Our kebab-shop customers still slice by hand, standing at an open fire, and they struggle to find staff for it.
We want a bench-top doner slicing robot with a four-burner gas grill, which roasts the meat and cuts it unattended.

1. Volume and cost: 300 machines a year, at a factory cost below €9,000 each.
2. Meat: stacks of up to 80 kg, 600 mm tall and 440 mm across, with sides that widen upward by up to 8°. The stacks come on cores that take a 15 mm square bar.
3. Cutting: slices of 1 to 8 mm, set by hand. A 600 mm downward cut takes 3 s at most. What is left uncut may be 70 mm across, with a foot 50 mm high.
4. Roasting: at least 12 kW from natural gas at 20 mbar, on a G1/2 connection. The heat source stays within 130 mm of the meat from the first cut to the last.
5. Serving: catch 3 kg of cut meat and hold it at 65 °C. Water and fat must drain without tilting the machine.
6. Space: 1,050 mm wide and 1,050 mm deep, under a hood 1,350 mm above the bench. This includes everything that moves, but not an open door, the mains lead or the gas hose. Empty mass is 150 kg at most.
7. Power: one earthed 230 V, 16 A socket.
8. Safety: the blade stops within 0.5 s of the stop button, and nothing drops when power fails. Where a powered part closes on a fixed one, leave 25 mm for a finger (ISO 13854) or limit the force to 150 N.
9. Cleaning: daily, against fat, brine and alkaline cleaner. The blade comes off with hand tools, and its drive stays in place.
10. Our shop: sheet-metal fabricators with a small turning and milling room. We fold stainless up to 4 mm, and have €10,000 for tooling in all.

---

## What the meat asks of the machine

A full stack has a radius of 220 mm, and the last cut may leave a radius of 35 mm. The knife therefore needs about 185 mm of infeed and well over 550 mm of height. The meat presses 785 N on its plate.

I take 150 N, the permitted closing force, as the largest push of the knife on the meat. It sizes the arm, the spit and their supports. The real cutting force must be measured.

## Who moves: knife, meat or fire

| Choice | Taken | Alternative and why it loses |
|---|---|---|
| Knife motion | Two straight axes; the spit turns the meat | A six-axis arm would take a large part of €9,000, and most of its joints would stand idle |
| Infeed | The column carries the knife forward, about 38 kg | Moving the spit means 80 kg of meat, its drive and its top support |
| Feed slide | Under the deck, with a leg up through a slit | Rails on the deck lie in fat and cleaner |
| Lift motor | Beside the screw, with a 1:1 belt | In line, a 135 mm servo and 30 mm coupling raise the column from 1,167 to 1,332 mm, with 18 mm left under the hood to lift off its cap |
| Grill | Slides 165 mm | A fixed grill ends up 276 mm from a core of 28 mm radius |

The knife edge stands 248 mm from the spit axis, and the feed runs from −5 to +220 mm. It clears a full stack by 33 mm and reaches to 28 mm from the axis. The lift travels 700 mm.

## Keeping a thin spit and a long arm still

The spit bar is 15 mm square because the cores are. Held only at its foot, it would bend about 14 mm under 150 N at the top of the stack: 150 × 608³ / (3 × 193,000 × 4,219). That ruins a 1 mm slice. A keeper over its tip makes the span 682 mm, held at both ends, and the bar's mid-span bending falls to 1.2 mm. The top support gives way by a few millimetres too, so the slice must be set by a gauge that rides on the meat. The keeper lifts out to change the meat.

The arm is 50 × 25 × 3 mm stainless tube, and the knife hangs 435 mm from its neck. At 150 N the tube and its neck together bend about 0.8 mm. If the force limit fails, the feed's 1,200 N peak gives 1,200 × 435 / 3,030 = 172 MPa in the plain tube, still below the yield of 304, about 205 MPa. The mitred weld at the neck bears the same moment and is weaker; its strength must be worked out before release.

## Drives

- **Feed:** needs 150 N plus friction. A 1.3 N m stepper on a 5 mm lead is rated at 600 N and 50 mm/s. Two size 20 rails stand either side of the column's centre line.
- **Lift:** about 12.3 kg of arm, head and carriage weighs 121 N; with 150 N of push that is 271 N, against 340 N rated. At 250 mm/s the 10 mm screw turns at 1,500 rpm. A ball screw runs back under load, so the servo has a brake that closes when power fails.
- **Knife:** a 140 mm blade at 3,000 rpm has an edge speed of 22 m/s. The motor drives the spindle directly. Its 0.4 N m gives 5.7 N at the edge; whether that suffices is for a cutting test.
- **Spit:** 150 N rubbing at 220 mm with a friction of 0.3 takes 9.9 N m, against 12 N m. The geared motor is 126 mm long and doesn't fit below the deck, so it stands in the electrical cabinet and drives a 3:1 belt. A 30205 taper bearing carries the meat.
- **Grill:** a worm gear motor and pinion give 110 N at 25 mm/s. The pinion slips at 4 N m, or 133 N at its 30 mm radius, so a hand can draw the grill with the power off.

## A slice gauge that a cook can set

The meat slides on a gauge, and the blade stands one slice proud of it. A thumb screw moves gauge and guard together on two pins. One close bush guides them; the other, looser one only stops rotation, so the two can't jam. The knife axis is raised by 20°, which brings the lower edge forward and keeps the guard clear of a stack that widens upward.

## Fire, fat and warm water

Each burner holds two 1.75 kW plaques and has its own tap with flame failure device. Hand-set wings shade the sides.

Cut meat falls into a pan over a water bath. A standpipe holds the water 42 mm deep, about 4.4 litres, and a 500 W plate heats it dry from below. Drain and overflow pipes leave under the right side.

## Making 300 a year with little tooling

€10,000 buys no set of press dies or moulds, so nearly every shape comes from a flat blank, a tube or a bar. The money goes to small tools, such as two extrusion dies for the column's slot seals, spinning formers and a cutting rule. The €9,000 also keeps gauge, shield and wings hand-set and leaves the spit without an encoder.

| Pieces | Material | Process and what it asks |
|---|---|---|
| Frame, arm, top support | 304 tube | Sawn, drilled, welded; square cuts and mitres |
| Skin, bath, grill, column shells, cabinet | 304 sheet, mostly 1 to 2 mm | Laser cut and folded; corner reliefs |
| Grill trolley and motor hanger | 304, 4 mm | Folded at the shop's limit; a round rib stiffens the trolley's tongue |
| Feed bed, carriages | Aluminium 6061 plate | Laser cut, drilled; the bed's seats milled in one set-up |
| Knife housing | 304 plate | Milled; anodised aluminium would save 1.3 kg, but alkaline cleaner eats its coat |
| Spindles, spit foot, keeper | 304 bar | Turned, then milled or drilled |
| Blade | 420 sheet | Laser cut, hardened, ground |
| Guide bushes | Phosphor bronze | Turned and reamed |
| Hub covers | 304 sheet | Spun |
| Slot lips and their holders | NBR, aluminium 6063 | Extruded, cut to length |

Motors, rails, ball screws, bearings, gas taps, plaques, drivers and power supplies are bought.

## Leads that travel

Energy chains carry the leads along the feed, up the column and out to the grill. The knife and sensor leads have plugs inside the column, so the arm can be unplugged.

## Putting it together and opening it again

The frame comes first, then the feed on its bed and the spit drive. The welded skin goes over them, followed by cabinet, column, bath, knife head and grill. For service the left cover slides out sideways and bares the feed. Two knurled screws free gauge and guard; a pin key then takes off the blade while a thin spanner holds the spindle.

## Check against the brief

- **Cost:** not costed, and nor is the tooling; both must be priced for 300 a year before release. Straight axes, hand settings and die-free sheet work serve it.
- **Stack of 80 kg, 600 × 440 mm:** met; the bar is free for 659 mm above the plate, the edge clears the stack by 33 mm, and the 30205 is rated at over 30 kN against 785 N.
- **Slices:** the setting range is met, 0.5 to 10 mm; the slices themselves are to be tested.
- **600 mm cut:** 2.4 s plus a short ramp, if the knife keeps its speed in the meat; to be tested.
- **Remainder:** missed at the foot. The edge reaches a core 56 mm across, but the gauge runs 36 mm below the edge and meets the foot that earlier cuts leave, so the foot grows from 19 mm to 19 + 36 = 55 mm by the second layer, and by another 36 mm with each layer after it. The gauge must fold back and up above the foot, and the feed alone hold the depth there; to be tested. Arm and motor cover hang 17 and 38 mm below the edge, and on a straight-sided stack they would still leave a foot of 19 + 3 × 17 = 70 mm, so both must be raised as well. Near the core the gauge would also hit the meat plate, and the shield a grill post, so past 165 mm of feed the controller stops the lift 25 mm higher, with the edge 19 + 25 = 44 mm above the plate.
- **Heat:** not shown. The plaques are rated at 14 kW, but the four jets pass about 0.33 m³/h each, or 4 × 0.33 × 9.5 kWh/m³ = 12.5 kW, before losses in pipes and taps. That is too close to 12 kW: the flow must be measured, and the jets bored out if it falls short. Distance: met, 116 mm at the last core, as the grill stays by the meat during a cut. Its wings are 32 mm long and pass 5 mm inside the shield; at 93 mm they would meet it, and the grill would have to stand back for each cut, up to 276 mm away. The shade that they give is to be tested. At the last core the laser sensor's hood comes within 19 mm of the lit grill; whether the sensor bears that heat is to be tested too.
- **Catching meat and holding it at 65 °C:** missed for slices that land on the foot or, near the core, on the meat plate, behind the pan; a soft wiper on the knife head must sweep them forward as the knife draws back, to be worked out with the gauge's fold and tested. The rest is to be tested. Draining: met without tilting, as the outlets lie 78 mm below the bath's floor, but for a film on that level floor, which needs a fall to the drain.
- **Space:** met, 914 wide, 941 deep, and 1,201 mm high with the arm raised.
- **Mass:** 126 kg estimated; to be weighed.
- **Socket:** met, 1,600 W or 7 A.
- **Blade stop:** to be tested. The blade alone needs 0.13 s at 1.1 N m (0.00044 kg m² × 314 / 1.1).
- **Nothing drops:** not shown. The arm asks 121 × 0.010 / 2π = 0.19 N m of the lift brake, whose torque must still be specified, then tested.
- **Finger gaps:** the neck stops 26 mm from the slot's ends, and the column 32 mm from the cabinet. Just above the deck the rear tip of the column's leg closes to 13 mm, so there only the force limit protects a finger. The shield passes the grill's wings 5 mm away, and there too only the force limit protects a finger. With the knife fully in and fully raised, the sensor's hood would meet the top support, so past 185 mm of feed the controller stops the lift 45 mm lower, which leaves 25 mm between these two. Near the core the gauge still comes within 3 mm of the meat plate, the shield within 9 mm of a grill post, the knife's guard within 10 mm of the top support's end plate, and the sensor's hood within 19 mm of the grill, so there too only the force limit protects a finger. The grill closes fully on its rod posts, where its pinion slips at 133 N. The 150 N limits are to be tested.
- **Cleaning:** materials chosen for it, except the bare aluminium blocks of the grill's bushes; to be tested. Blade change: met.

Trade-offs, both still open:
- The 32 mm behind the column suits a finger, not a hand, and the 13 mm behind its leg suits neither, so the force limit must be proven there before release.
- The grill's bushes are only 56 mm apart. With its centre of mass estimated at 90 mm behind the front pair, its 25 kg puts 248 × 90 / 56 / 2 = 199 N on each rear one, rated at 410 N, and 100 N leaned on the back edge uses up nearly all the rest. That I can't accept, since a harder lean could dent the rods and jam the lit grill at the meat: it needs thicker rods and larger bushes, in stainless blocks. Blocks for 16 mm rods are 50 mm wide, and these 42 mm ones have only 3 mm free beside the top support's post and the drive's hanger, so rods, trolley and hanger must be laid out anew.

Five changes that I call for are not yet in the model below, and all five hold up its release: the gauge's fold, the raised arm and motor cover, the wiper, the bath floor's fall, and the grill's larger bushes.

design.py (build123d, millimetres) builds the pieces and their assembly, and ends with product, the parts list, where each made piece names the folder of its shop programs. Its other words: bodies: what moves as one, the first standing still; joins: how the copies of a body hold; joints: a tree, each at 0 in the pose drawn; stops: copies that meet at the end of a range; couples: gears, screws, belts and cables; cables: drawn only; order: each copy with the way it comes from, and how far; show: about six seconds of the product at work; bends: pressed aside as the other moves; carries: the load of its use; yearly: how many are made in a year; spec: the ratings, loads, sizes and flows of such a product; drives: what moves each axis; tools: tool points with their payload; unit: two parts of one bought reducer or screw. Part 1 of 7:

FILE: design.py
"""Doner slicing robot for 80 kg of meat, with a four-burner gas grill.

x runs from the base's left side, y from the tip of its nose rearward, z from the bench.
A pair such as BED_X = (4, 272) is the span of a piece along that axis.
"""
import math
from typing import NamedTuple

from build123d import *


X, Y, Z = Vector(1, 0, 0), Vector(0, 1, 0), Vector(0, 0, 1)
UP = (Align.CENTER, Align.CENTER, Align.MIN)
DOWN = (Align.CENTER, Align.CENTER, Align.MAX)
CUT = Mode.SUBTRACT
BOTH = (-1, 1)


def at(x, y, z, way=Z, across=None):
    """A place whose z axis points the given way, and its x axis across."""
    if across is None:
        across = Y if abs(way.X) > 0.5 else X
    return Location(Plane((x, y, z), across, way))


def heading(degrees):
    return Vector(math.cos(math.radians(degrees)), math.sin(math.radians(degrees)), 0)


def mid(span):
    return (span[0] + span[1]) / 2


def size(span):
    return span[1] - span[0]


def about(centre, length):
    return centre - length / 2, centre + length / 2


def ring(pitch_circle, count, start=0):
    return [tuple(heading(start + 360 * k / count) * pitch_circle / 2)[:2] for k in range(count)]


def corners(width, depth, x=0, y=0):
    return [(u, v) for u in about(x, width) for v in about(y, depth)]


def row(centre, pitch, count):
    return [centre + pitch * (k - (count - 1) / 2) for k in range(count)]


# ---------------------------------------------------------------- Sizes

# Sheet
THIN, COVER, SKIN = 1, 1.2, 1.5
SEAM = 0.15  # left between two walls of a folded box, for the corner weld
GASKET = (2, 3)  # closed-cell foam, squeezed and free

# Base
SPIT_X, SPIT_Y = 520, 434
WIDTH, DEPTH, SKIRT, DECK = 780, 770, 45, 172
UNDER_DECK = DECK - SKIN
LIP, SLOPE_RUN, NOSE = 72, 66, 98
LEFT_DECK, SLIT, MAIN_DECK = 175, 22, 262
DECK_FLANGE = 32
SIDE_SCREW_Y = row(430, 162.5, 5)
SKIRT_NOTCH_Y, SKIRT_NOTCH_Z = (270, 580), 53
CORNER_SCREW_Z, COVER_BLOCK = 145, (10, 20)  # the block that takes it
TUBE, TUBE_WALL, FRAME_Z = 30, 2, 62  # the frame under the skin
FRAME_TOP, FRAME_BOTTOM = FRAME_Z + TUBE / 2, FRAME_Z - TUBE / 2
FRAME_X = (SKIN + TUBE / 2, WIDTH - SKIN - TUBE / 2)
FRAME_Y = (91.5, DEPTH - SKIN)
CROSS_Y = (FRAME_Y[0] + TUBE / 2, 390, 540, 700)
FEET = [(x, y) for x in FRAME_X for y in about(mid(FRAME_Y), 524)]
ANCHOR_TUBE, ANCHOR_X, ANCHOR_Y, ANCHOR_TAB = 20, (28, 752), (140, 720), 5
BATH_X, BATH_Y, BATH_FLOOR = (285, 755), (135, 363), 112
# The bath's rim is screwed down all round on a gasket. For service it is raised off its pipes, and drawn forward to pass the hub
BATH_RIM_X, BATH_RIM_Y, BATH_RIM_Z, BATH_RAISE, BATH_SHIFT = (265, 775), (104, 376), DECK + GASKET[0], 25, 11
BATH_TOP, BATH_OPENING = BATH_RIM_Z + COVER, (about(mid(BATH_X), size(BATH_X) + 2), (BATH_Y[0] - BATH_SHIFT - 1, BATH_Y[1] + 1))
BATH_RIM_R, OPENING_R = 5, 2
BATH_HOLES = [(x, y) for x in row(mid(BATH_X), 135, 4) for y in (112, 371)] + [(x, y) for x in about(mid(BATH_X), 496) for y in row(255, 100, 3)]
# The heater lies dry under the bath's floor, at 1.4 W/cm2, and carries its thermostat and cut-out
HEATER, HEATER_SIZE, HEATER_HOLES = at(500, mid(BATH_Y), BATH_FLOOR, -Z), (300, 120, 10), corners(200, 90)
HEATER_PINS, HEATER_PIN_L = [(-135, v) for v in about(0, 30)], 12
THERMOSTATS, THERMOSTAT_HOLES = [HEATER * Pos(u, 0, HEATER_SIZE[2]) for u in about(0, 90)], [(-12, 0), (12, 0)]
TERMINAL_COVER, TERMINAL_SPACER, TERMINAL_TAPE = (332, 140), 30, 8  # shuts in all that is live under the bath
TERMINAL_FLOOR = HEATER_SIZE[2] + TERMINAL_SPACER + THIN
TERMINAL_WAYS = [at(-TERMINAL_COVER[0] / 2, v, 22, -X) for v in about(0, 64)]
DECK_POST, DECK_POSTS, NOSE_RIB_T = 20, [(296, y) for y in CROSS_Y[:2]], 3  # they carry the skin's left edge and the screen's corner
LEDGE, LEDGES = (160, 24), [(88, NOSE), (88, 545)]  # the left cover slides out sideways on them
FLAP_X, FLAP_Y, FLAP_T, FLAP_SQUEEZE, FLAP_STRIP = (LEFT_DECK + 0.2, 222), (98.5, 544.5), 1.5, 0.2, (12, 2)
PIPE_D, PIPE_WALL, PIPE_BEND, PIPE_X, PIPE_Z = 18, 1.5, 36, 700, 35
DRAIN_Y, DRAIN_END, OVERFLOW_Y, OVERFLOW_END, OVERFLOW_TOP = 195, 786, 346, 820, 155
# Each pipe floats 2.75 every way on its pad until its socket's cone has centred it, and ends 11 beyond the O-ring.
BATH_SOCKET, SOCKET_CONE, PIPE_TOP, PIPE_CHAMFER = (28, 24), (25, 4), BATH_FLOOR - 4, 1
PIPE_RING, PIPE_RING_Z = (2.5, 2, 3.4), 15  # O-ring's cord, and its groove's depth and width
PIPE_PAD, PAD_Y, PAD_HOLE, PAD_HOLES, PAD_WASHER = (20, 3), (-8, 54), 12, [(0, 22), (0, 44)], (5.3, 20, 1.5)
PIPE_PADS = [Pos(FRAME_X[1], y) for y in (DRAIN_Y, OVERFLOW_Y)]
BATH_SOCKETS = [at(PIPE_X, y, BATH_FLOOR, -Z) for y in (DRAIN_Y, OVERFLOW_Y)]
G_HALF, G_HALF_PITCH = 20.955, 1.814  # G1/2 pipe thread, ISO 228
DRAINER_X, DRAINER_Y, DRAINER_LIP = (278, 762), (137, 355), 12
DRAINER_HOLE, DRAINER_PITCH, DRAINER_COUNT, DRAINER_FIELD_Y = 7, 16, (29, 13), 251
FINGER_HOLE, FINGER_AT = 18, (mid(DRAINER_X) - 11 * DRAINER_PITCH, DRAINER_FIELD_Y + 5 * DRAINER_PITCH)
PAN_HALF, PAN_Y, PAN_RIM_HALF, PAN_RIM_Y, PAN_RISE, PAN_CORNER = 225, (140, 303), 300, (0, 355), 38, 50
PAN_RIB_X, PAN_RIB_Y = about(SPIT_X, 300), (72, 102)
TRAY_HALF, TRAY_REAR_HALF, TRAY_Y, TRAY_KNEE, TRAY_RIM, TRAY_GAP = 230, 140, (360, 703), 553, 20, 3
TRAY_FALL, TRAY_LIFT, TRAY_RUNNER_X, TRAY_RUNNER_Y = 1.5, 6, about(SPIT_X, 240), (385, 690)  # it falls to its open front
TRAY_LIP, TRAY_COLLAR = 7, 17  # the lip hangs in the bath behind the drainer
TRAY = Pos(SPIT_X, TRAY_Y[0], DECK + TRAY_LIFT) * Rot(TRAY_FALL, 0, 0) * Pos(0, -TRAY_Y[0])

# Touch screen on the slope, and the plate below it
SCREEN_X = 87
SCREEN = at(SCREEN_X, SLOPE_RUN / 2, mid((LIP, DECK)), Vector(0, LIP - DECK, SLOPE_RUN).normalized())
SCREEN_GASKET, SCREEN_BEZEL, SCREEN_GLASS, SCREEN_BODY = (170, 112), (160, 102), (97, 58), (130, 76)
SCREEN_STUDS = corners(146, 88)
LIP_PLATE, LIP_PLATE_T, BUTTON_U, EYE_U, EYE_D = at(SCREEN_X, 0, 58.5, -Y), 2, -23, -9, 6
LIP_FACE = GASKET[0] + LIP_PLATE_T

# Ball screws of 16 mm with DIN 69051 nuts
BALL_D, JOURNAL, JOURNAL_L, DRIVE_END, DRIVE_END_L = 16, 12, 26, 10, 35
NUT_D, NUT_FLANGE, NUT_FLANGE_T, NUT_FLATS = 28, 48, 10, 40
NUT_HOLES = [tuple(heading(a) * 19)[:2] for a in (0, 45, 135, 180, 225, 315)]
NUT_REACH, NUT_HOUSING = 40, (65, 50, 40)
NUT_HOUSING_HOLES = corners(40, 24, y=NUT_HOUSING[2] / 2)
B6001, B6900, B6005, B30205 = (12, 17.1, 28, 8), (10, 13.8, 22, 6), (25, 32, 47, 12), (25, 52, 13, 16.25)
TIGHT, CONE_TIGHT, CUP_TIGHT, SLIP = 0.01, 0.03, 0.06, 0.03  # fits of bearing rings: k5, p6, R7 in aluminium, and f6
BEARING_PAIR, BEARING_HOUSING, BEARING_HOLES, LOCK_NUT_ROOM = 2 * B6001[3], (54, 20), ring(42, 4, 45), 24
NEMA23, NEMA23_PILOT, NEMA23_HOLES, MOTOR_FLANGE = 56.4, 38.1, corners(47.14, 47.14), 5  # NEMA 23 face
FLAT = 0.5  # depth of the flat under a set screw
KEYWAY = {3: (1.8, 1.4), 5: (3, 2.3), 6: (3.5, 2.8)}  # DIN 6885: a key's width, and its depth in shaft and hub
DOWEL, DOWEL_SLIP = 5, 5.02
COUPLING, COUPLING_SCREWS = (25, 30), (7.5, 22.5)
BUFFER, SWITCH_L, SWITCH_GAP = 15, 40, 1.5
SWITCH_OUT = 10.5  # a switch that is met head-on trips 1.5 before the buffer is touched, and clears it when that is squeezed by 4
BELT_PITCH, BELT_BACK, BELT_LAND, PULLEY_HUB, PULLEY_FLANGE = 5, 1.17, 0.57, 8, 1.5  # HTD 5M
CHAIN, CHAIN_END, CHAIN_HOLES = (16, 24), (12, 3), [(14, v) for v in about(0, 18)]  # energy chain; length and foot of its end bracket


class Rail(NamedTuple):
    """A profile rail with its block, to ISO 12090."""
    width: float
    height: float
    hole: float
    head: float
    sink: float
    top: float
    gap: float
    block: tuple
    holes: list
    thread: float
    deep: float


RAIL_15 = Rail(15, 15, 4.5, 7.5, 5.3, 28, 4.3, (61.4, 34), corners(26, 26), 4, 5)
RAIL_20 = Rail(20, 17.5, 6, 9.5, 8.5, 30, 4.6, (77.5, 44), corners(36, 32), 5, 6)
RAIL_PITCH, PLATE, HEAVY_PLATE = 60, 10, 12

# Feed: a slide under the left deck carries the column through the slit.
FEED_RANGE, FEED_LEAD = (-5, 220), 5
BED_X, BED_Y, BED_TAIL, BED_TOP = (4, 272), (92, 555), (180, 760), FRAME_TOP + PLATE
BED_SCREW_X, BRIDGE_SCREW_X, BOTTOM_SCREW_X = (110, 264), (440, 600), (80, 390, 640)
FEED_RAIL_X, FEED_RAIL_Y, FEED_RAIL_HOLES = (35, 140), (125, 530), 7
FEED_CARRIAGE_Y, FEED_BLOCK_PITCH = (139, 299), 86
SEAT = 1  # seats for rails and uprights are milled into the bed in one set-up
SEAT_Z = BED_TOP - SEAT
FEED_CARRIAGE_Z = (SEAT_Z + RAIL_20.top, SEAT_Z + RAIL_20.top + HEAVY_PLATE)
FEED_RAILS = [at(x, mid(FEED_RAIL_Y), SEAT_Z, Z, Y) for x in FEED_RAIL_X]
FEED_BLOCKS = [at(x, y, SEAT_Z, Z, Y) for x in FEED_RAIL_X for y in about(mid(FEED_CARRIAGE_Y), FEED_BLOCK_PITCH)]
STOP_X, STOP_TOP = (60, 100), 136.5
FEED_STOPS = [at(mid(STOP_X), y, mid(FEED_CARRIAGE_Z), s * Y, s * X)
              for s, y in ((1, FEED_CARRIAGE_Y[0] + FEED_RANGE[0] - BUFFER), (-1, FEED_CARRIAGE_Y[1] + FEED_RANGE[1] + BUFFER))]
STOP_HOLES = 20
STOP_Y = [(stop * Pos(0, 0, -HEAVY_PLATE / 2)).position.Y for stop in FEED_STOPS]
CABLE_TRAY_X, CABLE_TRAY_RIM, CABLE_TRAY_TOP = (11, 96), 12, STOP_TOP + SKIN
FEED_CHAIN_X, FEED_CHAIN_R, FEED_LOOP_Y = 70, 48, 150
FEED_CHAIN_ENDS = [Pos(FEED_CHAIN_X - FEED_CHAIN_R, 340, CABLE_TRAY_TOP), at(FEED_CHAIN_X + FEED_CHAIN_R, 217, CABLE_TRAY_TOP, Z, -X)]
FEED_CHAIN_SPACER = CABLE_TRAY_TOP - FEED_CARRIAGE_Z[1]

# Column
COLUMN_X, COLUMN_Y, COLUMN_Z, COLUMN_CHAMFER = (-20, 190), (147, 291), (177, 1165), 14
SLOT_X, SLOT_W, SLOT_Z, REAR_SEAM = mid(COLUMN_X), 28, (297, 1099), 130
INSIDE_X = (COLUMN_X[0] + COVER, COLUMN_X[1] - COVER)
INSIDE_Y = (COLUMN_Y[0] + COVER, COLUMN_Y[1] - COVER)
POST_X, POST = about(SLOT_X, 170), (10, 15)
POST_Y = INSIDE_Y[0] + POST[1] / 2
FRONT_SCREW_Z, SILL_SCREW_Z, SILL_H, SEAM_SCREW = [1094 - 90 * k for k in range(10)], 197, 30, 10
CAP_HOLES = corners(150, 118, SLOT_X, mid(COLUMN_Y)) + corners(178, 76, SLOT_X, mid(COLUMN_Y))
LIP_HOLDER_W, LIP_HOLDER_X, LIP_BEAD, LIP_BEAD_IN, LIP_T = 12, about(SLOT_X, 56), 3.5, 3, 1.5  # a lip's bead lies in its holder's groove
LIP_REACH = (LIP_HOLDER_X[1] - SLOT_X) - 0.2
LIP_Z = (SLOT_Z[0] - 4, COLUMN_Z[1] - SKIN - PLATE)
LEG_X, LEG_Y, LEG_Z, LEG_HEEL = (INSIDE_X[1] - PLATE, INSIDE_X[1]), (152, 262), (91, 234), (300, 146)
LEG_BOW, LEG_BOW_Z = 12, (DECK - 10, COLUMN_Z[0] - 0.5)  # a bow at each end turns the flap down
FEED_AXIS_X, FEED_AXIS_Z, FEED_SHOULDER, FEED_THREAD = LEG_X[1] + NUT_REACH, 118, 224, 300
FEED_SCREW = at(FEED_AXIS_X, FEED_SHOULDER, FEED_AXIS_Z, Y, Z)
FEED_NUT = at(FEED_AXIS_X, 285, FEED_AXIS_Z, -Y, X)
FEED_MOTOR = at(FEED_AXIS_X, 140, FEED_AXIS_Z, Y, Z)
FEED_COUPLING = FEED_MOTOR * Pos(0, 0, 6)
UPRIGHT_W, UPRIGHT_HOLES, UPRIGHT_SINK, UPRIGHT_RECESS, COVER_STANDOFF = 60, 30, (9.5, 5.2), 2, 20
UPRIGHT_RECESS_D, UPRIGHT_PLAY = BEARING_HOUSING[0] + 0.03, 0.2
UPRIGHT_TOP = DECK - COVER - COVER_STANDOFF
MOTOR_PLATE_Y = (FEED_MOTOR.position.Y, FEED_MOTOR.position.Y + PLATE)
BEARING_PLATE_Y = (FEED_SHOULDER - BEARING_PAIR - PLATE, FEED_SHOULDER - BEARING_PAIR + UPRIGHT_RECESS)
END_PLATE_Y = (FEED_SHOULDER + FEED_THREAD, FEED_SHOULDER + FEED_THREAD + PLATE)
UPRIGHTS_Y = (MOTOR_PLATE_Y, BEARING_PLATE_Y, END_PLATE_Y)
UPRIGHT_DOWELS = [Pos(FEED_AXIS_X, mid(y), SEAT_Z) for y in UPRIGHTS_Y]
COVER_STANDOFFS = [Pos(FEED_AXIS_X, mid(y), UPRIGHT_TOP) for y in (BEARING_PLATE_Y, END_PLATE_Y)]

# Lift, inside the column.
ARM_Z, LIFT_LEAD = 792, 10
FOOT_Z = (218, 218 + HEAVY_PLATE)
TOP_Z = (COLUMN_Z[1] - SKIN - PLATE, COLUMN_Z[1] - SKIN)
GUSSET = (50, 40, 25)  # one on the feed carriage and one under the foot plate brace the leg
GUSSETS = [at(LEG_X[0], mid(FEED_CARRIAGE_Y), FEED_CARRIAGE_Z[1], Z, -X), at(LEG_X[0], 188, FOOT_Z[0], -Z, -X)]
SPINE_X, SPINE_Y, SPINE = 68, 216, (100, 60, 10)
SPINE_HOLES = [(SPINE_X + u, SPINE_Y + v) for u, v in ((-45, 5), (0, 5), (45, 5), (-45, 50), (45, 50))]
LIFT_RAIL_X, LIFT_RAIL_Z, LIFT_RAIL_HOLES, LIFT_BLOCK_PITCH = about(SPINE_X, 70), (240, 1140), 15, 110
LIFT_RAILS = [at(x, SPINE_Y, mid(LIFT_RAIL_Z), -Y, Z) for x in LIFT_RAIL_X]
LIFT_BLOCKS = [at(x, SPINE_Y, z, -Y, Z) for x in LIFT_RAIL_X for z in about(ARM_Z, LIFT_BLOCK_PITCH)]
# On either buffer the neck leaves room for a finger at the slot's end, ISO 13854
ARM_H, FINGER_GAP = 50, 26
LIFT_RANGE = (SLOT_Z[0] + FINGER_GAP + ARM_H / 2 - ARM_Z, SLOT_Z[1] - FINGER_GAP - ARM_H / 2 - ARM_Z)
LIFT_CARRIAGE_X, LIFT_CARRIAGE_Z = (12, 177), (FOOT_Z[1] + BUFFER - LIFT_RANGE[0], TOP_Z[0] - BUFFER - LIFT_RANGE[1])
LIFT_CARRIAGE_Y = (SPINE_Y - RAIL_15.top - HEAVY_PLATE, SPINE_Y - RAIL_15.top)
LIFT_AXIS = (148, LIFT_CARRIAGE_Y[1] + NUT_REACH)
LIFT_THREAD = TOP_Z[0] - FOOT_Z[1] - BEARING_PAIR
LIFT_CENTRES, LIFT_TEETH, LIFT_BELT_W, SERVO_SHIFT = 85, 20, 9, 4  # the servo shifts in slots to tension the 270 belt
LIFT_KEYS, LIFT_KEY_L, LIFT_KEY_Z, LIFT_HUBS = (3, 5), 14, 8, (23, 28)  # on the ball screw and on the servo
LIFT_BELT_WAY = math.degrees(math.acos((SPINE_X - LIFT_AXIS[0]) / LIFT_CENTRES))
SERVO_AXIS = tuple(Vector(LIFT_AXIS) + heading(LIFT_BELT_WAY) * LIFT_CENTRES)[:2]
SERVO, SERVO_PILOT, SERVO_HOLES, SERVO_FLANGE = (60, 135), 50, ring(70, 4, 45), 7  # 60 mm servo face
LIFT_SCREW = at(*LIFT_AXIS, FOOT_Z[1] + BEARING_PAIR, Z, heading(LIFT_BELT_WAY + 90))
LIFT_BEARINGS = at(*LIFT_AXIS, FOOT_Z[1] + BEARING_PAIR)
LIFT_NUT = at(*LIFT_AXIS, ARM_Z - NUT_HOUSING[2] / 2, Z, Y)
LIFT_PULLEYS = [at(*axis, FOOT_Z[0] - 2, -Z, heading(LIFT_BELT_WAY + 90)) for axis in (LIFT_AXIS, SERVO_AXIS)]
LIFT_BUFFERS = [at(SPINE_X, mid(LIFT_CARRIAGE_Y), z, way) for z, way in ((FOOT_Z[1], Z), (TOP_Z[0], -Z))]
LOW_SWITCH = at(40, mid(LIFT_CARRIAGE_Y), FOOT_Z[1] + SWITCH_OUT)
HIGH_SWITCH = at(SPINE_X, LIFT_CARRIAGE_Y[1] + SWITCH_GAP, 1128, -Y)
LIFT_CHAIN_R, LIFT_LOOP_Z, LIFT_CHAIN_SPACER = 38, 476, SPINE_X - SPINE[0] / 2 - LIFT_CARRIAGE_X[0]
LIFT_CHAIN_Y = mid(LIFT_CARRIAGE_Y) + CHAIN_HOLES[0][0]
LIFT_CHAIN_ENDS = [at(LIFT_CARRIAGE_X[0], y, z, -X, -Y) for y, z in ((LIFT_CHAIN_Y + 2 * LIFT_CHAIN_R, 660), (LIFT_CHAIN_Y, 750))]
# The arm's leads lie clamped flat on the carriage's back, and their plugs sit in a clip on the spine's left side
ARM_LEADS, LEAD_CLAMP, LEAD_CLAMP_SIZE = (6, 4.5), at(50, LIFT_CARRIAGE_Y[1], ARM_Z, Y), (10, 30, 7.5)
CONNECTOR, PLUG_CLIP, PLUG_CLIP_FOOT, PLUG_PITCH = (12, 34), at(SPINE_X - SPINE[0] / 2, 256, 737, -X), 3, 26
PLUG_SEATS = [(u, PLUG_CLIP_FOOT + CONNECTOR[0] / 2) for u in about(0, PLUG_PITCH)]

# Arm, sensor and shield
ARM_X, ARM_Y, ARM_WALL, ARM_END_T, ARM_END_TOP = (SLOT_X, 786), (107, 132), 3, 3, 825
ARM_BOTTOM = ARM_Z - ARM_H / 2
# Arm and neck are one tube, mitred; the feed's peak of 1200 N at the knife bends it to 170 MPa
NECK_FLANGE, NECK_HOLES, NECK_WAYS = (60, 76, 8), corners(42, 60, SLOT_X, ARM_Z), about(ARM_Z, 17)
NECK_Y = (mid(ARM_Y), LIFT_CARRIAGE_Y[0] - NECK_FLANGE[2])
SENSOR_X, SENSOR_Y, SENSOR_Z, HOOD_END = (197, 243), (110, 240), (687, ARM_BOTTOM), 282
WINDOW, WINDOW_SIZE, WINDOW_SCREWS = at(SENSOR_X[1], 195, 728, X), 62, about(0, 72)
SENSOR_WAY_X, HOOD_FLAP_X, HOOD_FLAP, HOOD_SPLAY = 219, 248, 17, 45
KNIFE_GROMMET, SENSOR_GROMMET, SIDE_GROMMET = (10, 7), (8, 5), (12, 8)  # hole and bore
SHIELD_X, SHIELD_Y, SHIELD_Z, SHIELD_T = ARM_X[1] + ARM_END_T, (106, 256), (706, 905), 2.5
SHIELD_TOP, SHIELD_BOTTOM, SHIELD_CORNER = (755, 945), (762, 675), 25
SHIELD_SLOT_Y, SHIELD_SLOT_Z, SHIELD_SLOT_W, MARK_PLATE_Z, MARK_Y = (128, 202), 762, 9, (735, 756), (152, 186)
SETTER_WALL, SETTER_L, CLIP = 6, 36, (5, 11, 0.7)  # both setting screws; DIN 6799 clip
SETTER_SPRING = (12.8, 15.6, 0.2, 0.9)  # wave washer under each head: bore, outside, sheet, and the height at which it gives 20 N
SHIELD_LUG_Y = (ARM_Y[0], ARM_Y[0] + SETTER_WALL)
SHIELD_SETTER, SHIELD_PIN_Z, SHIELD_PIN_L = at(776, ARM_Y[0], 754, -Y), 738, 40
SHIELD_BLOCK_X, SHIELD_BLOCK_Y, SHIELD_BLOCK_Z = (SHIELD_X - 22, SHIELD_X), (124, 144), (730, 762)
SHIELD_NUT = at(SHIELD_SETTER.position.X, SHIELD_BLOCK_Y[0], SHIELD_SETTER.position.Z, Y)
SHIELD_STUDS = [at(SHIELD_X, y, mid(SHIELD_BLOCK_Z), -X) for y in about(mid(SHIELD_BLOCK_Y), 11)]
SHIELD_RANGE = (SHIELD_LUG_Y[1] + 0.1 + CLIP[2] - SHIELD_BLOCK_Y[0], SHIELD_LUG_Y[1] + SHIELD_PIN_L - SHIELD_BLOCK_Y[1])

# Knife head. Its z is the knife's axis, from the housing's back toward the meat; its y is up
HEAD_TILT = 20
KNIFE_WAY = Y.rotate(Axis.X, HEAD_TILT)
HEAD = at(SPIT_X, 126, 837, KNIFE_WAY, -X)
HEAD_UP = Z.rotate(Axis.X, HEAD_TILT)
MOTOR_COVER_W, MOTOR_COVER_Y, MOTOR_COVER_L = 92, (-53, 37), 118
SIDE_LOUVRE, FRONT_LOUVRE, LOUVRE_W, LOUVRE_H = 72, 62, 8, 4
HEAD_LOUVRE_Y, HEAD_LOUVRE_Z = row(2.5, 17.5, 3), -73
CRADLE_T, CRADLE_TOP, CRADLE_L, CRADLE_EAR, HEAD_PLATE = 3, -31, 112, -45, 5
BELL, KNIFE_MOTOR_L, CRADLE_WAY = (60, 37), 72, (37.5, -19)
KNIFE_MOTOR = Pos(0, 0, -HEAD_PLATE - BELL[1]) * Rot(0, 0, 90)
KNIFE_COUPLING = KNIFE_MOTOR * Pos(0, 0, 5)
HOUSING_R, HOUSING_L, HOUSING_BOTTOM, KNIFE_SEAL = 75, 33, -40, (15, 26, 7)
BLADE_D, BLADE_T, BLADE_Z, BLADE_BORE, BLADE_BEVEL, BLADE_PIN = 140, 1.5, 37, 12, 6, 14
BLADE_LAND, SPANNER_FLATS = 0.02, 30  # a thin spanner holds the spindle's flange, outside the seal, while the blade's screw is turned
BELL_DOWELS, BELL_DOWEL_L, BELL_DOWEL_IN = [(u, 0) for u in about(0, 49)], 20, 7  # centre the motor on the spindle
GUARD_R, GUARD_T, GUARD_Z, GUARD_EAR, GUARD_FACE = HOUSING_R + 0.5, 3, (27, 48.8), (18, -8), 6
GAP_RANGE, GAP_SETTER_Y, GAP_SLOT = (-6.9, 3.2), 66, (20, 58)  # slices of 10 to 0.5 mm
# Guard and gauge are pinned and screwed to a slide, which stays on the head and runs on two long pins
SLIDE_Z, SLIDE_BOTTOM, SLIDE_LEG, SLIDE_KNEE, HOUSING_BOSS = (20.8, 32.8), -60, 57, 12, (52, 3)
WASH_GAP = 4.5  # a brush passes between the boss and the slide
HOUSING_STEP = SLIDE_Z[0] + GAP_RANGE[0]
GUIDES, GUIDE_PIN, GUIDE_BUSH = [(u, 26) for u in about(0, 75)], (8, 60), (12, 14)  # seat and body of the bushes
# Pressing closes a bore by 0.024. One bush then leads with 0.05 of play on its m6 pin; the other, with 0.27, only keeps the slide from turning
GUIDE_BORE, STEADY_BORE = 8.08, 8.3
GUIDE_END, GUIDE_PIN_SEAT = SLIDE_Z[1] - GUIDE_PIN[1], GUIDE_PIN[0] - 0.03
GUARD_SCREW_Y, GUARD_PIN_Y, GUARD_PIN_L, GUARD_SCREW_Z, GUARD_HOLE = -24, -54, 16, mid(SLIDE_Z), 6.1
GAUGE_T, GAUGE_Y, GAUGE_Z, GAUGE_TOP = 2, 182.6, (748, 778), 836
GUARD_SCREWS = [at(s * (GUARD_R + GUARD_T + GAUGE_T), GUARD_SCREW_Y, GUARD_SCREW_Z, s * X) for s in BOTH]
GUARD_PINS = [Pos(0, GUARD_PIN_Y - GUARD_SCREW_Y) * screw for screw in GUARD_SCREWS]

# Spit, about its own axis
SPIT = Pos(SPIT_X, SPIT_Y, 0)
PEDESTAL, PEDESTAL_TOP, HUB_D, HUB_TOP, HUB_CAP_Z = (130, 114), 206, 135, 258, (259, 268)
STANDOFF_L, SPIT_PLATE = 60, 6  # the drive under the deck
SPIT_PLATE_Z = (BED_TOP + STANDOFF_L, BED_TOP + STANDOFF_L + SPIT_PLATE)
SPIT_LEGS, SPIT_HOUSING_D, SPIT_SEAL, TAPER_Z = ring(144, 3, 90), 70, (30, 52, 7), 230
SPIT_HOUSING_Z = (SPIT_PLATE_Z[1], HUB_TOP - COVER)
SPIT_CENTRES, SPIT_BELT_WAY, SPIT_TEETH, SPIT_BELT_W = 461.4, 150, (60, 20), 15
SPIT_MOTOR = SPIT * Rot(0, 0, SPIT_BELT_WAY) * Pos(SPIT_CENTRES, 0, SPIT_PLATE_Z[1])
SPIT_MOTOR_LEGS, GEARBOX_PILOT, GEARBOX_HOLES = ring(76, 3), 40, ring(52, 4, 45)
SPINDLE = SPIT * Rot(0, 0, SPIT_BELT_WAY + 90)
SPINDLE_Z, SPINDLE_NECK, SPINDLE_END, SPINDLE_PIN_Z, SPINDLE_PIN = (117, 304), 28, 20, 290, 8
SPIT_KEY, SPIT_KEY_Z, SPIT_KEY_DEPTH = (20, 6), 133, KEYWAY[6][0]  # DIN 6885 A 6 x 6 x 20
SPIT_PULLEYS = [SPINDLE * at(0, 0, SPIT_PLATE_Z[0] - 2, -Z),
                SPIT_MOTOR * Rot(0, 0, 90 + 180 / SPIT_TEETH[1]) * at(0, 0, -SPIT_PLATE - 2, -Z)]
SPIT_FOOT_D, SPIT_FOOT_Z, SPIT_RECESS = 45, (284, 313), 3
SPIT_BAR, SPIT_BAR_TOP, SPIT_TIP, MEAT_PLATE = 15, 980, (14, 50), (160, 8)  # the meat's core takes a 15 mm square

# Top support and keeper
SUPPORT, SUPPORT_X, SUPPORT_Y, SUPPORT_KNEE, SUPPORT_TOP = 40, 228, CROSS_Y[3], 738, 1090
SUPPORT_FOOT, SUPPORT_PLATE, SUPPORT_HOLES = 76, 6, corners(60, 60, SUPPORT_X, SUPPORT_Y)
SUPPORT_LEAN = math.degrees(math.atan2(SUPPORT_Y - SPIT_Y, SUPPORT_TOP - SUPPORT_KNEE))
SUPPORT_END_X, KEEPER_GUIDE_X, KEEPER_BRACKET_X = (459, 465), (465, 477), (477, 487)
KEEPER_BRACKET_Z, KEEPER_SCREW_Z, KEEPER_PIN_Z, KEEPER_LUG_Z = (1010, 1150), 1129, 1112, (1014, 1048)
KEEPER_D, KEEPER_HEAD, KEEPER_L, KEEPER_BUSH = 20, (34, 8), 66, (14, 16, 15)
KEEPER_Z = KEEPER_LUG_Z[1] + SUPPORT_PLATE
KEEPER_STOP = at(mid(KEEPER_BRACKET_X), SPIT_Y - 20, 1142, -Y)  # a set screw across the slot keeps the slackened bracket from falling

# Grill; its x is taken from the spit's plane
GRILL = Pos(SPIT_X, 0, 0)
GRILL_RANGE, GRILL_HALF, GRILL_Y, GRILL_Z, GRILL_FLOOR = (-160, 5), 235, (640, 894), (276, 953), 2
THROAT, RECESS_Y, BURNER_Y, RECESS_HALF, MOUTH_HALF = 91, 711, 733, 113, 158
BURNER_Z, BURNER_WINDOW, BURNER_FRAME, BURNER_TAB_X, BURNER_PITCH = row(618.5, 161, 4), (182, 126), 3, 42, 161
PLAQUE, PLAQUE_T, BURNER_GASKET = (97, 140), 13, (2, 2.8)  # the gasket squeezed and free
PACKING = 2  # ceramic fibre lies round and between the plaques, which vary by 0.5
BURNER_ROOM = (2 * PLAQUE[0] + 3 * PACKING, PLAQUE[1] + 2 * PACKING)
BURNER_BOX, BURNER_FOOT = (BURNER_ROOM[0] + 2 * THIN, BURNER_ROOM[1] + 2 * THIN, 50), (24, 12)
PLAQUES = [(u, 0) for u in about(0, PLAQUE[0] + PACKING)]
BURNERS = [at(0, BURNER_Y + BURNER_FRAME, z, -Y) for z in BURNER_Z]
PLAQUE_Z = (-BURNER_GASKET[0] - PLAQUE_T, -BURNER_GASKET[0])
# The jet's 4.9 mN draws 3.3 m3/h of air, ten times the gas, and leaves 10 Pa for the plaques.
VENTURI_X, VENTURI_AT, VENTURI_D, VENTURI_HEAD, VENTURI_THREAD = (10, 150), (-25, -32.5), 28, 32, 27
VENTURI_BORE = ((26, 0), (26, -32), (19, -40), (19, -80), (25.5, -140))  # air chamber, bell mouth, throat and diffuser
VENTURI_HEAD_L, VENTURI_TAP, AIR_HOLE, AIR_HOLE_Z = VENTURI_X[1] - BURNER_BOX[0] / 2, 9, 16, -22
JET_HOLDERS = [b * at(VENTURI_X[1], *VENTURI_AT, X, -Z) for b in BURNERS]
HOLDER_COLLAR, HOLDER_D, HOLDER_FLATS, HOLDER_L, HOLDER_SPIGOT = (30, 4), 20, (17, 12), 24, 7
PORT_THREAD, PORT_SEAT, PORT_FLOOR = (10, 7, 1), (8, 14.5, 60), 9  # M10 x 1, the olive's cone, and the stop for the pipe
OLIVE_L, PIPE_SCREW_Z = 3, 18
TAP_Y, TAP_Z, TAP_PIPE, TAP_L, TAP_HOLES = 812, row(668.5, 139, 4), 17, 50, about(0, 33)
TAPS = [at(GRILL_HALF - THIN, TAP_Y, z, X) for z in TAP_Z]
GAS_X, GAS_PIPE, GAS_PIPE_WALL, GAS_PIPE_BEND, GAS_PIPE_Y = GRILL_HALF - THIN - TAP_PIPE, 6, 1, 12, 872
GAS_PIPE_X, MANIFOLD_D, MANIFOLD_WALL = 198, 22, 1.5
MANIFOLD_Y, MANIFOLD_Z, MANIFOLD_BEND, MANIFOLD_CAP, INLET_END = 750, (345, 900), 44, 2, 930
THERMOCOUPLES = [at(THROAT + THIN, mid((RECESS_Y, BURNER_Y)) + 1, z - 40, -X) for z in BURNER_Z]
BACK_FLANGE, BACK_FLANGE_Z, BACK_SCREW_Z = 18, (375, 945), row(660, 260, 3)
HANDLE_FEET, HANDLE_D, HANDLE_OUT = ((700, 480), (732, 382)), 10, 35
# At every setting the wings stay inside the paths of shield and sensor, so that the grill can stay by the meat during a cut
WING_PIVOT, WING_SECTION, WING_BLADE_Z = (178, 650), ((180, 620), (208, 634), (219, 604)), (350, 940)
WING_TAB = [(193, 600, 5), (219, 600, 5), (222, 614, 10), (184, 675, 8), (140, 664, 10), (142, 635, 15)]
WING_SPRING = (10.5, 21, 1, 1.6)  # DIN 137 B wave washer: bore, outside, sheet, and the gap in which it presses; 2.1 high when free
WING_RANGE, WING_LIFT, WING_WASHER, WING_FLANGE = (-99, 10), 1.5, (10.5, 20, 2), 2
WING_BUSH_L = WING_WASHER[2] + SKIN + WING_SPRING[3] + WING_FLANGE  # the lower pivot holds the wing by friction, and the upper one floats
ROD_D, ROD_HALF, ROD_Z, ROD_Y, ROD_POST = 12, 248, 237, (482, 739), (16, 10, 75)
BUSH, BUSH_AXIS, BUSH_HOLES = (42, 36, 28), 15, corners(30.5, 26)
BUSH_Y = (ROD_Y[0] - GRILL_RANGE[0] + BUSH[1] / 2, ROD_Y[1] - GRILL_RANGE[1] - BUSH[1] / 2)
BUSHES = [at(s * ROD_HALF, y, ROD_Z + BUSH_AXIS, -Z) for s in BOTH for y in BUSH_Y]
TROLLEY_T, TROLLEY_Z, TROLLEY_HALF, TROLLEY_Y, TROLLEY_DROP = 4, ROD_Z + BUSH_AXIS, 220, (670, 760), 36
TROLLEY_TOP, TONGUE_END, TONGUE_Y = TROLLEY_Z + TROLLEY_T, 292, (660, 716)
BEARER_X, BEARER_Y, BEARER_HOLES, BEARER = about(0, 200), (690, 885), (775, 870), (20, 20)
RIB_D, RIB_X = 16, (215, 291)

# Grill drive: a pinion walks along the slotted strip on the base's right side
MODULE, PINION_TEETH, PINION_Y, PINION_Z = 3, 20, 720, (141, 149)
# The pinion is gripped between two friction washers and slips at 4 N m, so that a pull of 130 N draws the grill by hand
SLIP_BOSS, SLIP_D, SLIP_BARREL, SLIP_Z, SLIP_WASHER, WORM_SHAFT = 20, 36, 16, (5, 15, 45), 2, (8, 30, 1)
SLIP_SPRING = (16.3, 31.5, 0.8, 1.45)  # DIN 2093 C: bore, outside, sheet, and the height at which it gives 490 N; 1.85 when free
RACK_X, RACK_Y, RACK_Z, RACK_SLOT, RACK_SCREW_Z = (268, 271), (395, 760), (132, 164), (5, 13), 157.5
RACK_SCREW_Y = row(mid(RACK_Y), 170, 3)
PINION_X = RACK_X[1] + MODULE * PINION_TEETH / 2
HANGER_X, HANGER_Y, SHELF_Z, SHELF_Y = RACK_X[1] + 0.5, (605, 754), 166, (674, 744)
WORM_MOTOR = at(PINION_X, PINION_Y, SHELF_Z + TROLLEY_T, -Z, Y)
WORM_HOLES = corners(48, 30, -11)
PINION_FACE = (WORM_MOTOR.position.Z - PINION_Z[1], WORM_MOTOR.position.Z - PINION_Z[0])
SLIP_SPRING_Z = PINION_FACE[1] + 2 * SLIP_WASHER
BOX_X, BOX_Y, BOX_Z, BOX_NOTCH = (275, 348), (592, 760), (108, TROLLEY_Z + SKIN), (310, (655, 721))
BOX_KNOB = at(297, BOX_Y[0], 174, -Y)
PULL_X, PULL_Z, PULL_D, PULL_KNOB_Y, GUIDE_Y, GUIDE_T = 320, 122, 8, 283, 290, 3
GRILL_SWITCH = at(ROD_HALF + ROD_POST[0] / 2 + SWITCH_GAP, ROD_Y[1] + ROD_POST[1] / 2 - GRILL_RANGE[1], 215, -X)
# The motor's cable rolls in a small energy chain, which lies on its side in the box, between the base and a leg of the hanger.
GRILL_CHAIN, GRILL_CHAIN_R, GRILL_CHAIN_Z, GRILL_LOOP_Y = (12, 16), 30, 120, 610
GRILL_CHAIN_OUT = CHAIN_END[1] + GRILL_CHAIN[0] / 2
HANGER_LEG_X, HANGER_LEG_Y, CHAIN_NOTCH = WIDTH + 2 * (GRILL_CHAIN_OUT + GRILL_CHAIN_R) - SPIT_X, (712, 744), (290, 131)
GRILL_CHAIN_ENDS = [at(WIDTH, 650, GRILL_CHAIN_Z, X, -Z), GRILL * at(HANGER_LEG_X, mid(HANGER_LEG_Y), GRILL_CHAIN_Z, -X, Z)]
GRILL_CABLE, HANGER_TIE = at(WIDTH, 706, GRILL_CHAIN_Z, X), at(HANGER_X + TROLLEY_T, 680, 228, X, Z)

# Cabinet
CABINET_X, CABINET_Y, CABINET_Z, CABINET_FLOOR, CABINET_RETURN = (8, 185), (545, 785), (DECK, 883), 2, 15
DOOR_X, DOOR_Z, CABINET_LIP = (-8, 6.5), (DECK + 1, CABINET_Z[1]), 12
DOOR_GASKET, DOOR_COLLAR = (15, 6, 4.2), (213, 690)  # foam tape: width, free and squeezed by the collar's edge
OPENING = at(CABINET_X[0], mid(CABINET_Y), mid(CABINET_Z), -X)
PILLARS, PILLAR_D = corners(135, 170, 92.5, 660), 16
HARNESS_HOLE, HARNESS_D, MOTOR_HOLE = (55, 606), 40, 98
HINGES = [at(CABINET_X[0] + 0.25, CABINET_Y[1] + 4.7, z) for z in (280, 780)]
MAIN_SWITCH, STOP_BUTTON = at(DOOR_X[0], 642, 402, -X, -Y), at(DOOR_X[0], 588, 402, -X, -Y)
LOCKS = [at(DOOR_X[0], 584, z, -X, -Y) for z in (237, 760)]  # keyed alike
STOP_PLATE = (40, 60, 0.8)
CAM_T, CAM_Z = 2, DOOR_X[0] - CABINET_X[0] - COVER - 0.1  # the lock's cam lies behind the wall's return
VENT, VENT_SIZE, VENT_DEPTH, VENT_LOUVRE = at(DOOR_X[0], 681, 251, -X, -Y), (152, 150), 8, 58
VENT_LOUVRES = [(u, v) for u in about(0, 72) for v in row(0, 20, 6)]
FAN, FAN_HOLES = (80, 25), corners(71.5, 71.5)
GLAND = at(96, CABINET_Y[1], 292, Y)

# Electrics on the panel, whose z points to the door.
PANEL, PANEL_W, PANEL_V, PANEL_T, PANEL_SPACER = at(168.8, mid(CABINET_Y), 600, -X, -Y), 204, (-305, 270), 3, 10
PANEL_HOLES, WELD_HEAD = corners(180, PANEL_V[1] - PANEL_V[0] - 18, y=mid(PANEL_V)), 2
SUPPLY_48, SUPPLY_48_SIZE, SUPPLY_48_HOLES = Pos(42, 142), (115, 215, 41), corners(50, 150)
SUPPLY_24, SUPPLY_24_SIZE, SUPPLY_24_HOLES = Pos(-60, 200), (82, 99, 30), corners(62, 74)
DIN_RAILS, DIN_RAIL_L, DIN_HOLES = [Pos(-60, 90), Pos(0, -258)], (84, 164), about(0, 60)  # top-hat rail 35, EN 60715
FUSE_SIZE = (8, 62, 60)
FUSES = [DIN_RAILS[1] * Pos(u, 0) for u in row(-60, FUSE_SIZE[0], 5)]  # for the controller's bus input, then for the four drivers
BOARD, BOARD_SIZE, BOARD_T, BOARD_CORNER = Pos(0, -25, 7), (160, 100), 1.6, 2
BOARD_HOLES = [(u, v) for u in row(0, 75, 3) for v in about(0, 90)]
TERMINALS = {"fan": (-70, 25), "heater": (-40, 18), "bus": (58, 22), **{name: (u, 42) for name, u in (("stop", -55), ("start", -35), ("supply", -15))},
             **{f"{axis} driver": (u, -13) for axis, u in zip(("spit", "feed", "lift", "knife"), row(3, 42, 4))},
             **{name: (u, -43) for name, u in (("laser", -64), ("lift low", -50.5), ("lift high", -37), ("grill", -17.5), ("brake", 14), ("screen", 32),
                                               ("feed front", 49), ("feed rear", 63))}}
DRIVERS, DRIVER_SIZE, DRIVER_HOLES = [Pos(u, -149) for u in row(0, 46, 4)], (34, 118, 76), about(0, 110)
EARTH_STUDS = [at(150, CABINET_Y[1] - COVER, 270, -Y), at(DOOR_X[0] + COVER, 720, 355, X), at(400, 160, BATH_FLOOR, -Z)]  # cabinet, door, bath
DOOR_TIES = [at(45, CABINET_Y[1] - COVER, 680, -Y), at(DOOR_X[0] + COVER, 748, 520, X)]
TIE = (25, 12, 16)  # base, and height and bore of the tie's loop
DOOR_BIGHT, DOOR_LEAD_RUN = Vector(22, 670, 600), 32  # the door's leads hang slack between the ties, for its whole swing


# ---------------------------------------------------------------- Screws
# All are stainless A2; those of the drives, slides and column are set with thread locker

PITCH = {3: 0.5, 4: 0.7, 5: 0.8, 6: 1, 8: 1.25}
CLEARANCE = {3: 3.4, 4: 4.5, 5: 5.5, 6: 6.6, 8: 9}
CLINCH = {4: (5.4, 7.9, 2), 5: (6.4, 8.7, 2), 6: (8.7, 11, 4)}  # shank, body, height
WASHER = (5.3, 10, 1)  # ISO 7089 M5
CAP, BUTTON, SUNK, SET = "ISO4762", "ISO7380", "ISO10642", "ISO4026"


class Screws(NamedTuple):
    """A set of like screws. Each place lies under a head, with z toward it; the thread begins at the grip."""
    kind: str
    d: float
    length: float
    grip: float
    body: str
    places: list
    frame: Location = Location()


def on(places, holes, z, way=Z):
    """The same pattern of holes on each of some parts."""
    return [place * at(u, v, z, way) for place in places for u, v in holes]


def rail_screws(rails, rail, count):
    return on(rails, [(u, 0) for u in row(0, RAIL_PITCH, count)], rail.height - rail.sink)


def housing_screws(nut, plate):
    return [nut * at(-NUT_REACH - plate, u, v, -X) for u, v in NUT_HOUSING_HOLES]


def gusset_screws(k):
    return [GUSSETS[k] * at(-PLATE, v, GUSSET[2] / 2, -X) for v in about(0, 18)]


def shell_screws(s):
    """The screws of the column's left (-1) or right (1) shell."""
    face = [(SLOT_X + s * (POST_X[1] - SLOT_X), z) for z in FRONT_SCREW_Z] + [(SLOT_X + s * u, SILL_SCREW_Z) for u in (SEAM_SCREW, 75)]
    face += [(SLOT_X + s * SEAM_SCREW, FRONT_SCREW_Z[-1])]
    return ([at(x, COLUMN_Y[0], z, -Y) for x, z in face] + [at(REAR_SEAM + s * SEAM_SCREW, COLUMN_Y[1], mid(z), Y) for z in (FOOT_Z, TOP_Z)]
            + [at(COLUMN_X[1], y, 204, X) for y in (168, 250) if s > 0])


def set_screw(hub, z, shaft, length=6):
    return [hub * at(shaft / 2 - FLAT + length, 0, z, X)]


def key_screw(pulley, shaft, key):
    """A set screw that bears on the pulley's key."""
    return [pulley * at(shaft / 2 - KEYWAY[key][0] + key + 6, 0, PULLEY_HUB / 2, X)]


HERE = [Location()]
SCREWS = {
    "Left side screw": Screws(BUTTON, 5, 12, SKIN, "base", [at(0, y, FRAME_Z, -X) for y in SIDE_SCREW_Y]),
    "Corner screw": Screws(BUTTON, 5, 10, SKIN, "base", [at(0, SIDE_SCREW_Y[-1], CORNER_SCREW_Z, -X)]),
    "Right side screw": Screws(BUTTON, 5, 12, SKIN, "base", [at(WIDTH, y, FRAME_Z, X) for y in SIDE_SCREW_Y]),
    "Bottom screw": Screws(BUTTON, 5, 10, THIN, "base", [at(x, y, FRAME_BOTTOM - THIN, -Z) for x in BOTTOM_SCREW_X for y in CROSS_Y]),

    "Slide cover screw": Screws(BUTTON, 4, 6, COVER, "base", on(COVER_STANDOFFS, [(0, 0)], COVER_STANDOFF + COVER)),
    "Flap screw": Screws(BUTTON, 4, 8, FLAP_T - FLAP_SQUEEZE + FLAP_STRIP[1], "base",
                         [at(FLAP_X[1] - FLAP_STRIP[0] / 2, y, DECK + FLAP_T - FLAP_SQUEEZE + FLAP_STRIP[1]) for y in row(mid(FLAP_Y), 105, 5)]),
    "Bath screw": Screws(BUTTON, 4, 8, BATH_TOP - DECK, "base", on(HERE, BATH_HOLES, BATH_TOP)),  # set with thread sealant
    "Terminal cover screw": Screws(BUTTON, 5, 8, THIN, "base", on(HERE, HEATER_HOLES, TERMINAL_FLOOR), HEATER),
    "Cable tray screw": Screws(BUTTON, 4, 8, SKIN, "base", [at(mid(STOP_X), y, STOP_TOP + SKIN) for y in STOP_Y]),
    "Tray chain screw": Screws(BUTTON, 4, 8, CHAIN_END[1], "base", on(FEED_CHAIN_ENDS[:1], CHAIN_HOLES, CHAIN_END[1])),
    "Feed chain screw": Screws(BUTTON, 4, 22, CHAIN_END[1] + FEED_CHAIN_SPACER, "column", on(FEED_CHAIN_ENDS[1:], CHAIN_HOLES, CHAIN_END[1])),
    "Spine chain screw": Screws(BUTTON, 4, 16, CHAIN_END[1] + LIFT_CHAIN_SPACER, "column", on(LIFT_CHAIN_ENDS[:1], CHAIN_HOLES, CHAIN_END[1])),
    "Lift chain screw": Screws(BUTTON, 4, 10, CHAIN_END[1], "arm", on(LIFT_CHAIN_ENDS[1:], CHAIN_HOLES, CHAIN_END[1])),
    "Side chain screw": Screws(BUTTON, 4, 8, CHAIN_END[1], "base", on(GRILL_CHAIN_ENDS[:1], CHAIN_HOLES, CHAIN_END[1])),
    "Hanger chain screw": Screws(BUTTON, 4, 12, TROLLEY_T, "grill", on(GRILL_CHAIN_ENDS[1:], CHAIN_HOLES, -TROLLEY_T, -Z)),
    "Lead clamp screw": Screws(BUTTON, 4, 16, LEAD_CLAMP_SIZE[2], "arm", on([LEAD_CLAMP], [(0, 0)], LEAD_CLAMP_SIZE[2])),
    "Plug clip screw": Screws(BUTTON, 4, 10, PLUG_CLIP_FOOT, "column", on([PLUG_CLIP], [(0, 0)], PLUG_CLIP_FOOT)),
    "Thermostat screw": Screws(BUTTON, 3, 6, 1.5, "base", on(THERMOSTATS, THERMOSTAT_HOLES, 1.5)),
    "Bed screw": Screws(CAP, 5, 20, PLATE, "base", [at(x, y, BED_TOP) for x in BED_SCREW_X for y in CROSS_Y if y < BED_Y[1] or x < BED_TAIL[0]]),
    "Bridge screw": Screws(CAP, 5, 20, PLATE, "base", [at(x, y, BED_TOP) for x in BRIDGE_SCREW_X for y in CROSS_Y[1:3]]),
    "Feed rail screw": Screws(CAP, 5, 16, RAIL_20.height - RAIL_20.sink, "base", rail_screws(FEED_RAILS, RAIL_20, FEED_RAIL_HOLES)),
    "Feed block screw": Screws(CAP, 5, 18, HEAVY_PLATE + WASHER[2], "column", on(FEED_BLOCKS, RAIL_20.holes, RAIL_20.top + HEAVY_PLATE + WASHER[2])),
    "Upright screw": Screws(CAP, 5, 12, PLATE - SEAT - UPRIGHT_SINK[1], "base",
                            [at(x, mid(y), FRAME_TOP + UPRIGHT_SINK[1], -Z) for y in UPRIGHTS_Y for x in about(FEED_AXIS_X, UPRIGHT_HOLES)]),
    "Stop screw": Screws(SUNK, 5, 20, PLATE, "base", [at(x, y, FRAME_TOP, -Z) for y in STOP_Y for x in about(mid(STOP_X), STOP_HOLES)]),
    "Leg screw": Screws(SUNK, 6, 25, PLATE, "column", [at(LEG_X[1], y, mid(FEED_CARRIAGE_Z), X) for y in row(198, 20, 4)] + gusset_screws(0)),
    "Foot plate screw": Screws(SUNK, 6, 25, PLATE, "column", [at(LEG_X[1], y, mid(FOOT_Z), X) for y in (168, 186, 204, 252)] + gusset_screws(1)),
    "Gusset screw": Screws(CAP, 6, 35, GUSSET[2], "column", on(GUSSETS, corners(16, 20, 34), GUSSET[2])),
    "Feed nut housing screw": Screws(CAP, 6, 25, PLATE, "column", housing_screws(FEED_NUT, PLATE)),
    "Feed nut screw": Screws(CAP, 5, 20, NUT_FLANGE_T, "column", on([FEED_NUT], NUT_HOLES, -NUT_FLANGE_T, -Z)),
    "Feed bearing screw": Screws(CAP, 4, 25, PLATE, "base", on([FEED_SCREW], BEARING_HOLES, -BEARING_PAIR - PLATE, -Z)),
    "Feed motor screw": Screws(CAP, 5, 16, MOTOR_FLANGE, "base", on([FEED_MOTOR], NEMA23_HOLES, -MOTOR_FLANGE, -Z)),
    "Feed coupling screw": Screws(SET, 4, 6, 0, "feed screw", set_screw(FEED_COUPLING, COUPLING_SCREWS[0], 8) + set_screw(FEED_COUPLING, COUPLING_SCREWS[1],
                                        DRIVE_END)),
    "Servo screw": Screws(CAP, 5, 28, SERVO_FLANGE + HEAVY_PLATE + WASHER[2], "column", on([Pos(*SERVO_AXIS)], SERVO_HOLES, FOOT_Z[1] + SERVO_FLANGE)),
    "Spine foot screw": Screws(CAP, 6, 25, HEAVY_PLATE, "column", on(HERE, SPINE_HOLES, FOOT_Z[0], -Z)),
    "Spine top screw": Screws(SUNK, 6, 25, PLATE, "column", on(HERE, SPINE_HOLES, TOP_Z[1])),
    "Post foot screw": Screws(CAP, 4, 50, SILL_H + HEAVY_PLATE, "column", [at(x, POST_Y, FOOT_Z[0] - SILL_H, -Z) for x in (*POST_X, *LIP_HOLDER_X, SLOT_X)]),
    "Post top screw": Screws(SUNK, 4, 20, PLATE, "column", [at(x, POST_Y, TOP_Z[1]) for x in POST_X + LIP_HOLDER_X]),
    "Lift rail screw": Screws(CAP, 4, 18, RAIL_15.height - RAIL_15.sink, "column", rail_screws(LIFT_RAILS, RAIL_15, LIFT_RAIL_HOLES)),
    "Lift block screw": Screws(CAP, 4, 16, HEAVY_PLATE, "arm", on(LIFT_BLOCKS, RAIL_15.holes, RAIL_15.top + HEAVY_PLATE)),
    "Lift nut housing screw": Screws(CAP, 6, 25, HEAVY_PLATE, "arm", housing_screws(LIFT_NUT, HEAVY_PLATE)),
    "Lift nut screw": Screws(CAP, 5, 20, NUT_FLANGE_T, "arm", on([LIFT_NUT], NUT_HOLES, -NUT_FLANGE_T, -Z)),
    "Lift bearing screw": Screws(CAP, 4, 25, HEAVY_PLATE, "column", on([LIFT_BEARINGS], BEARING_HOLES, -BEARING_PAIR - HEAVY_PLATE, -Z)),
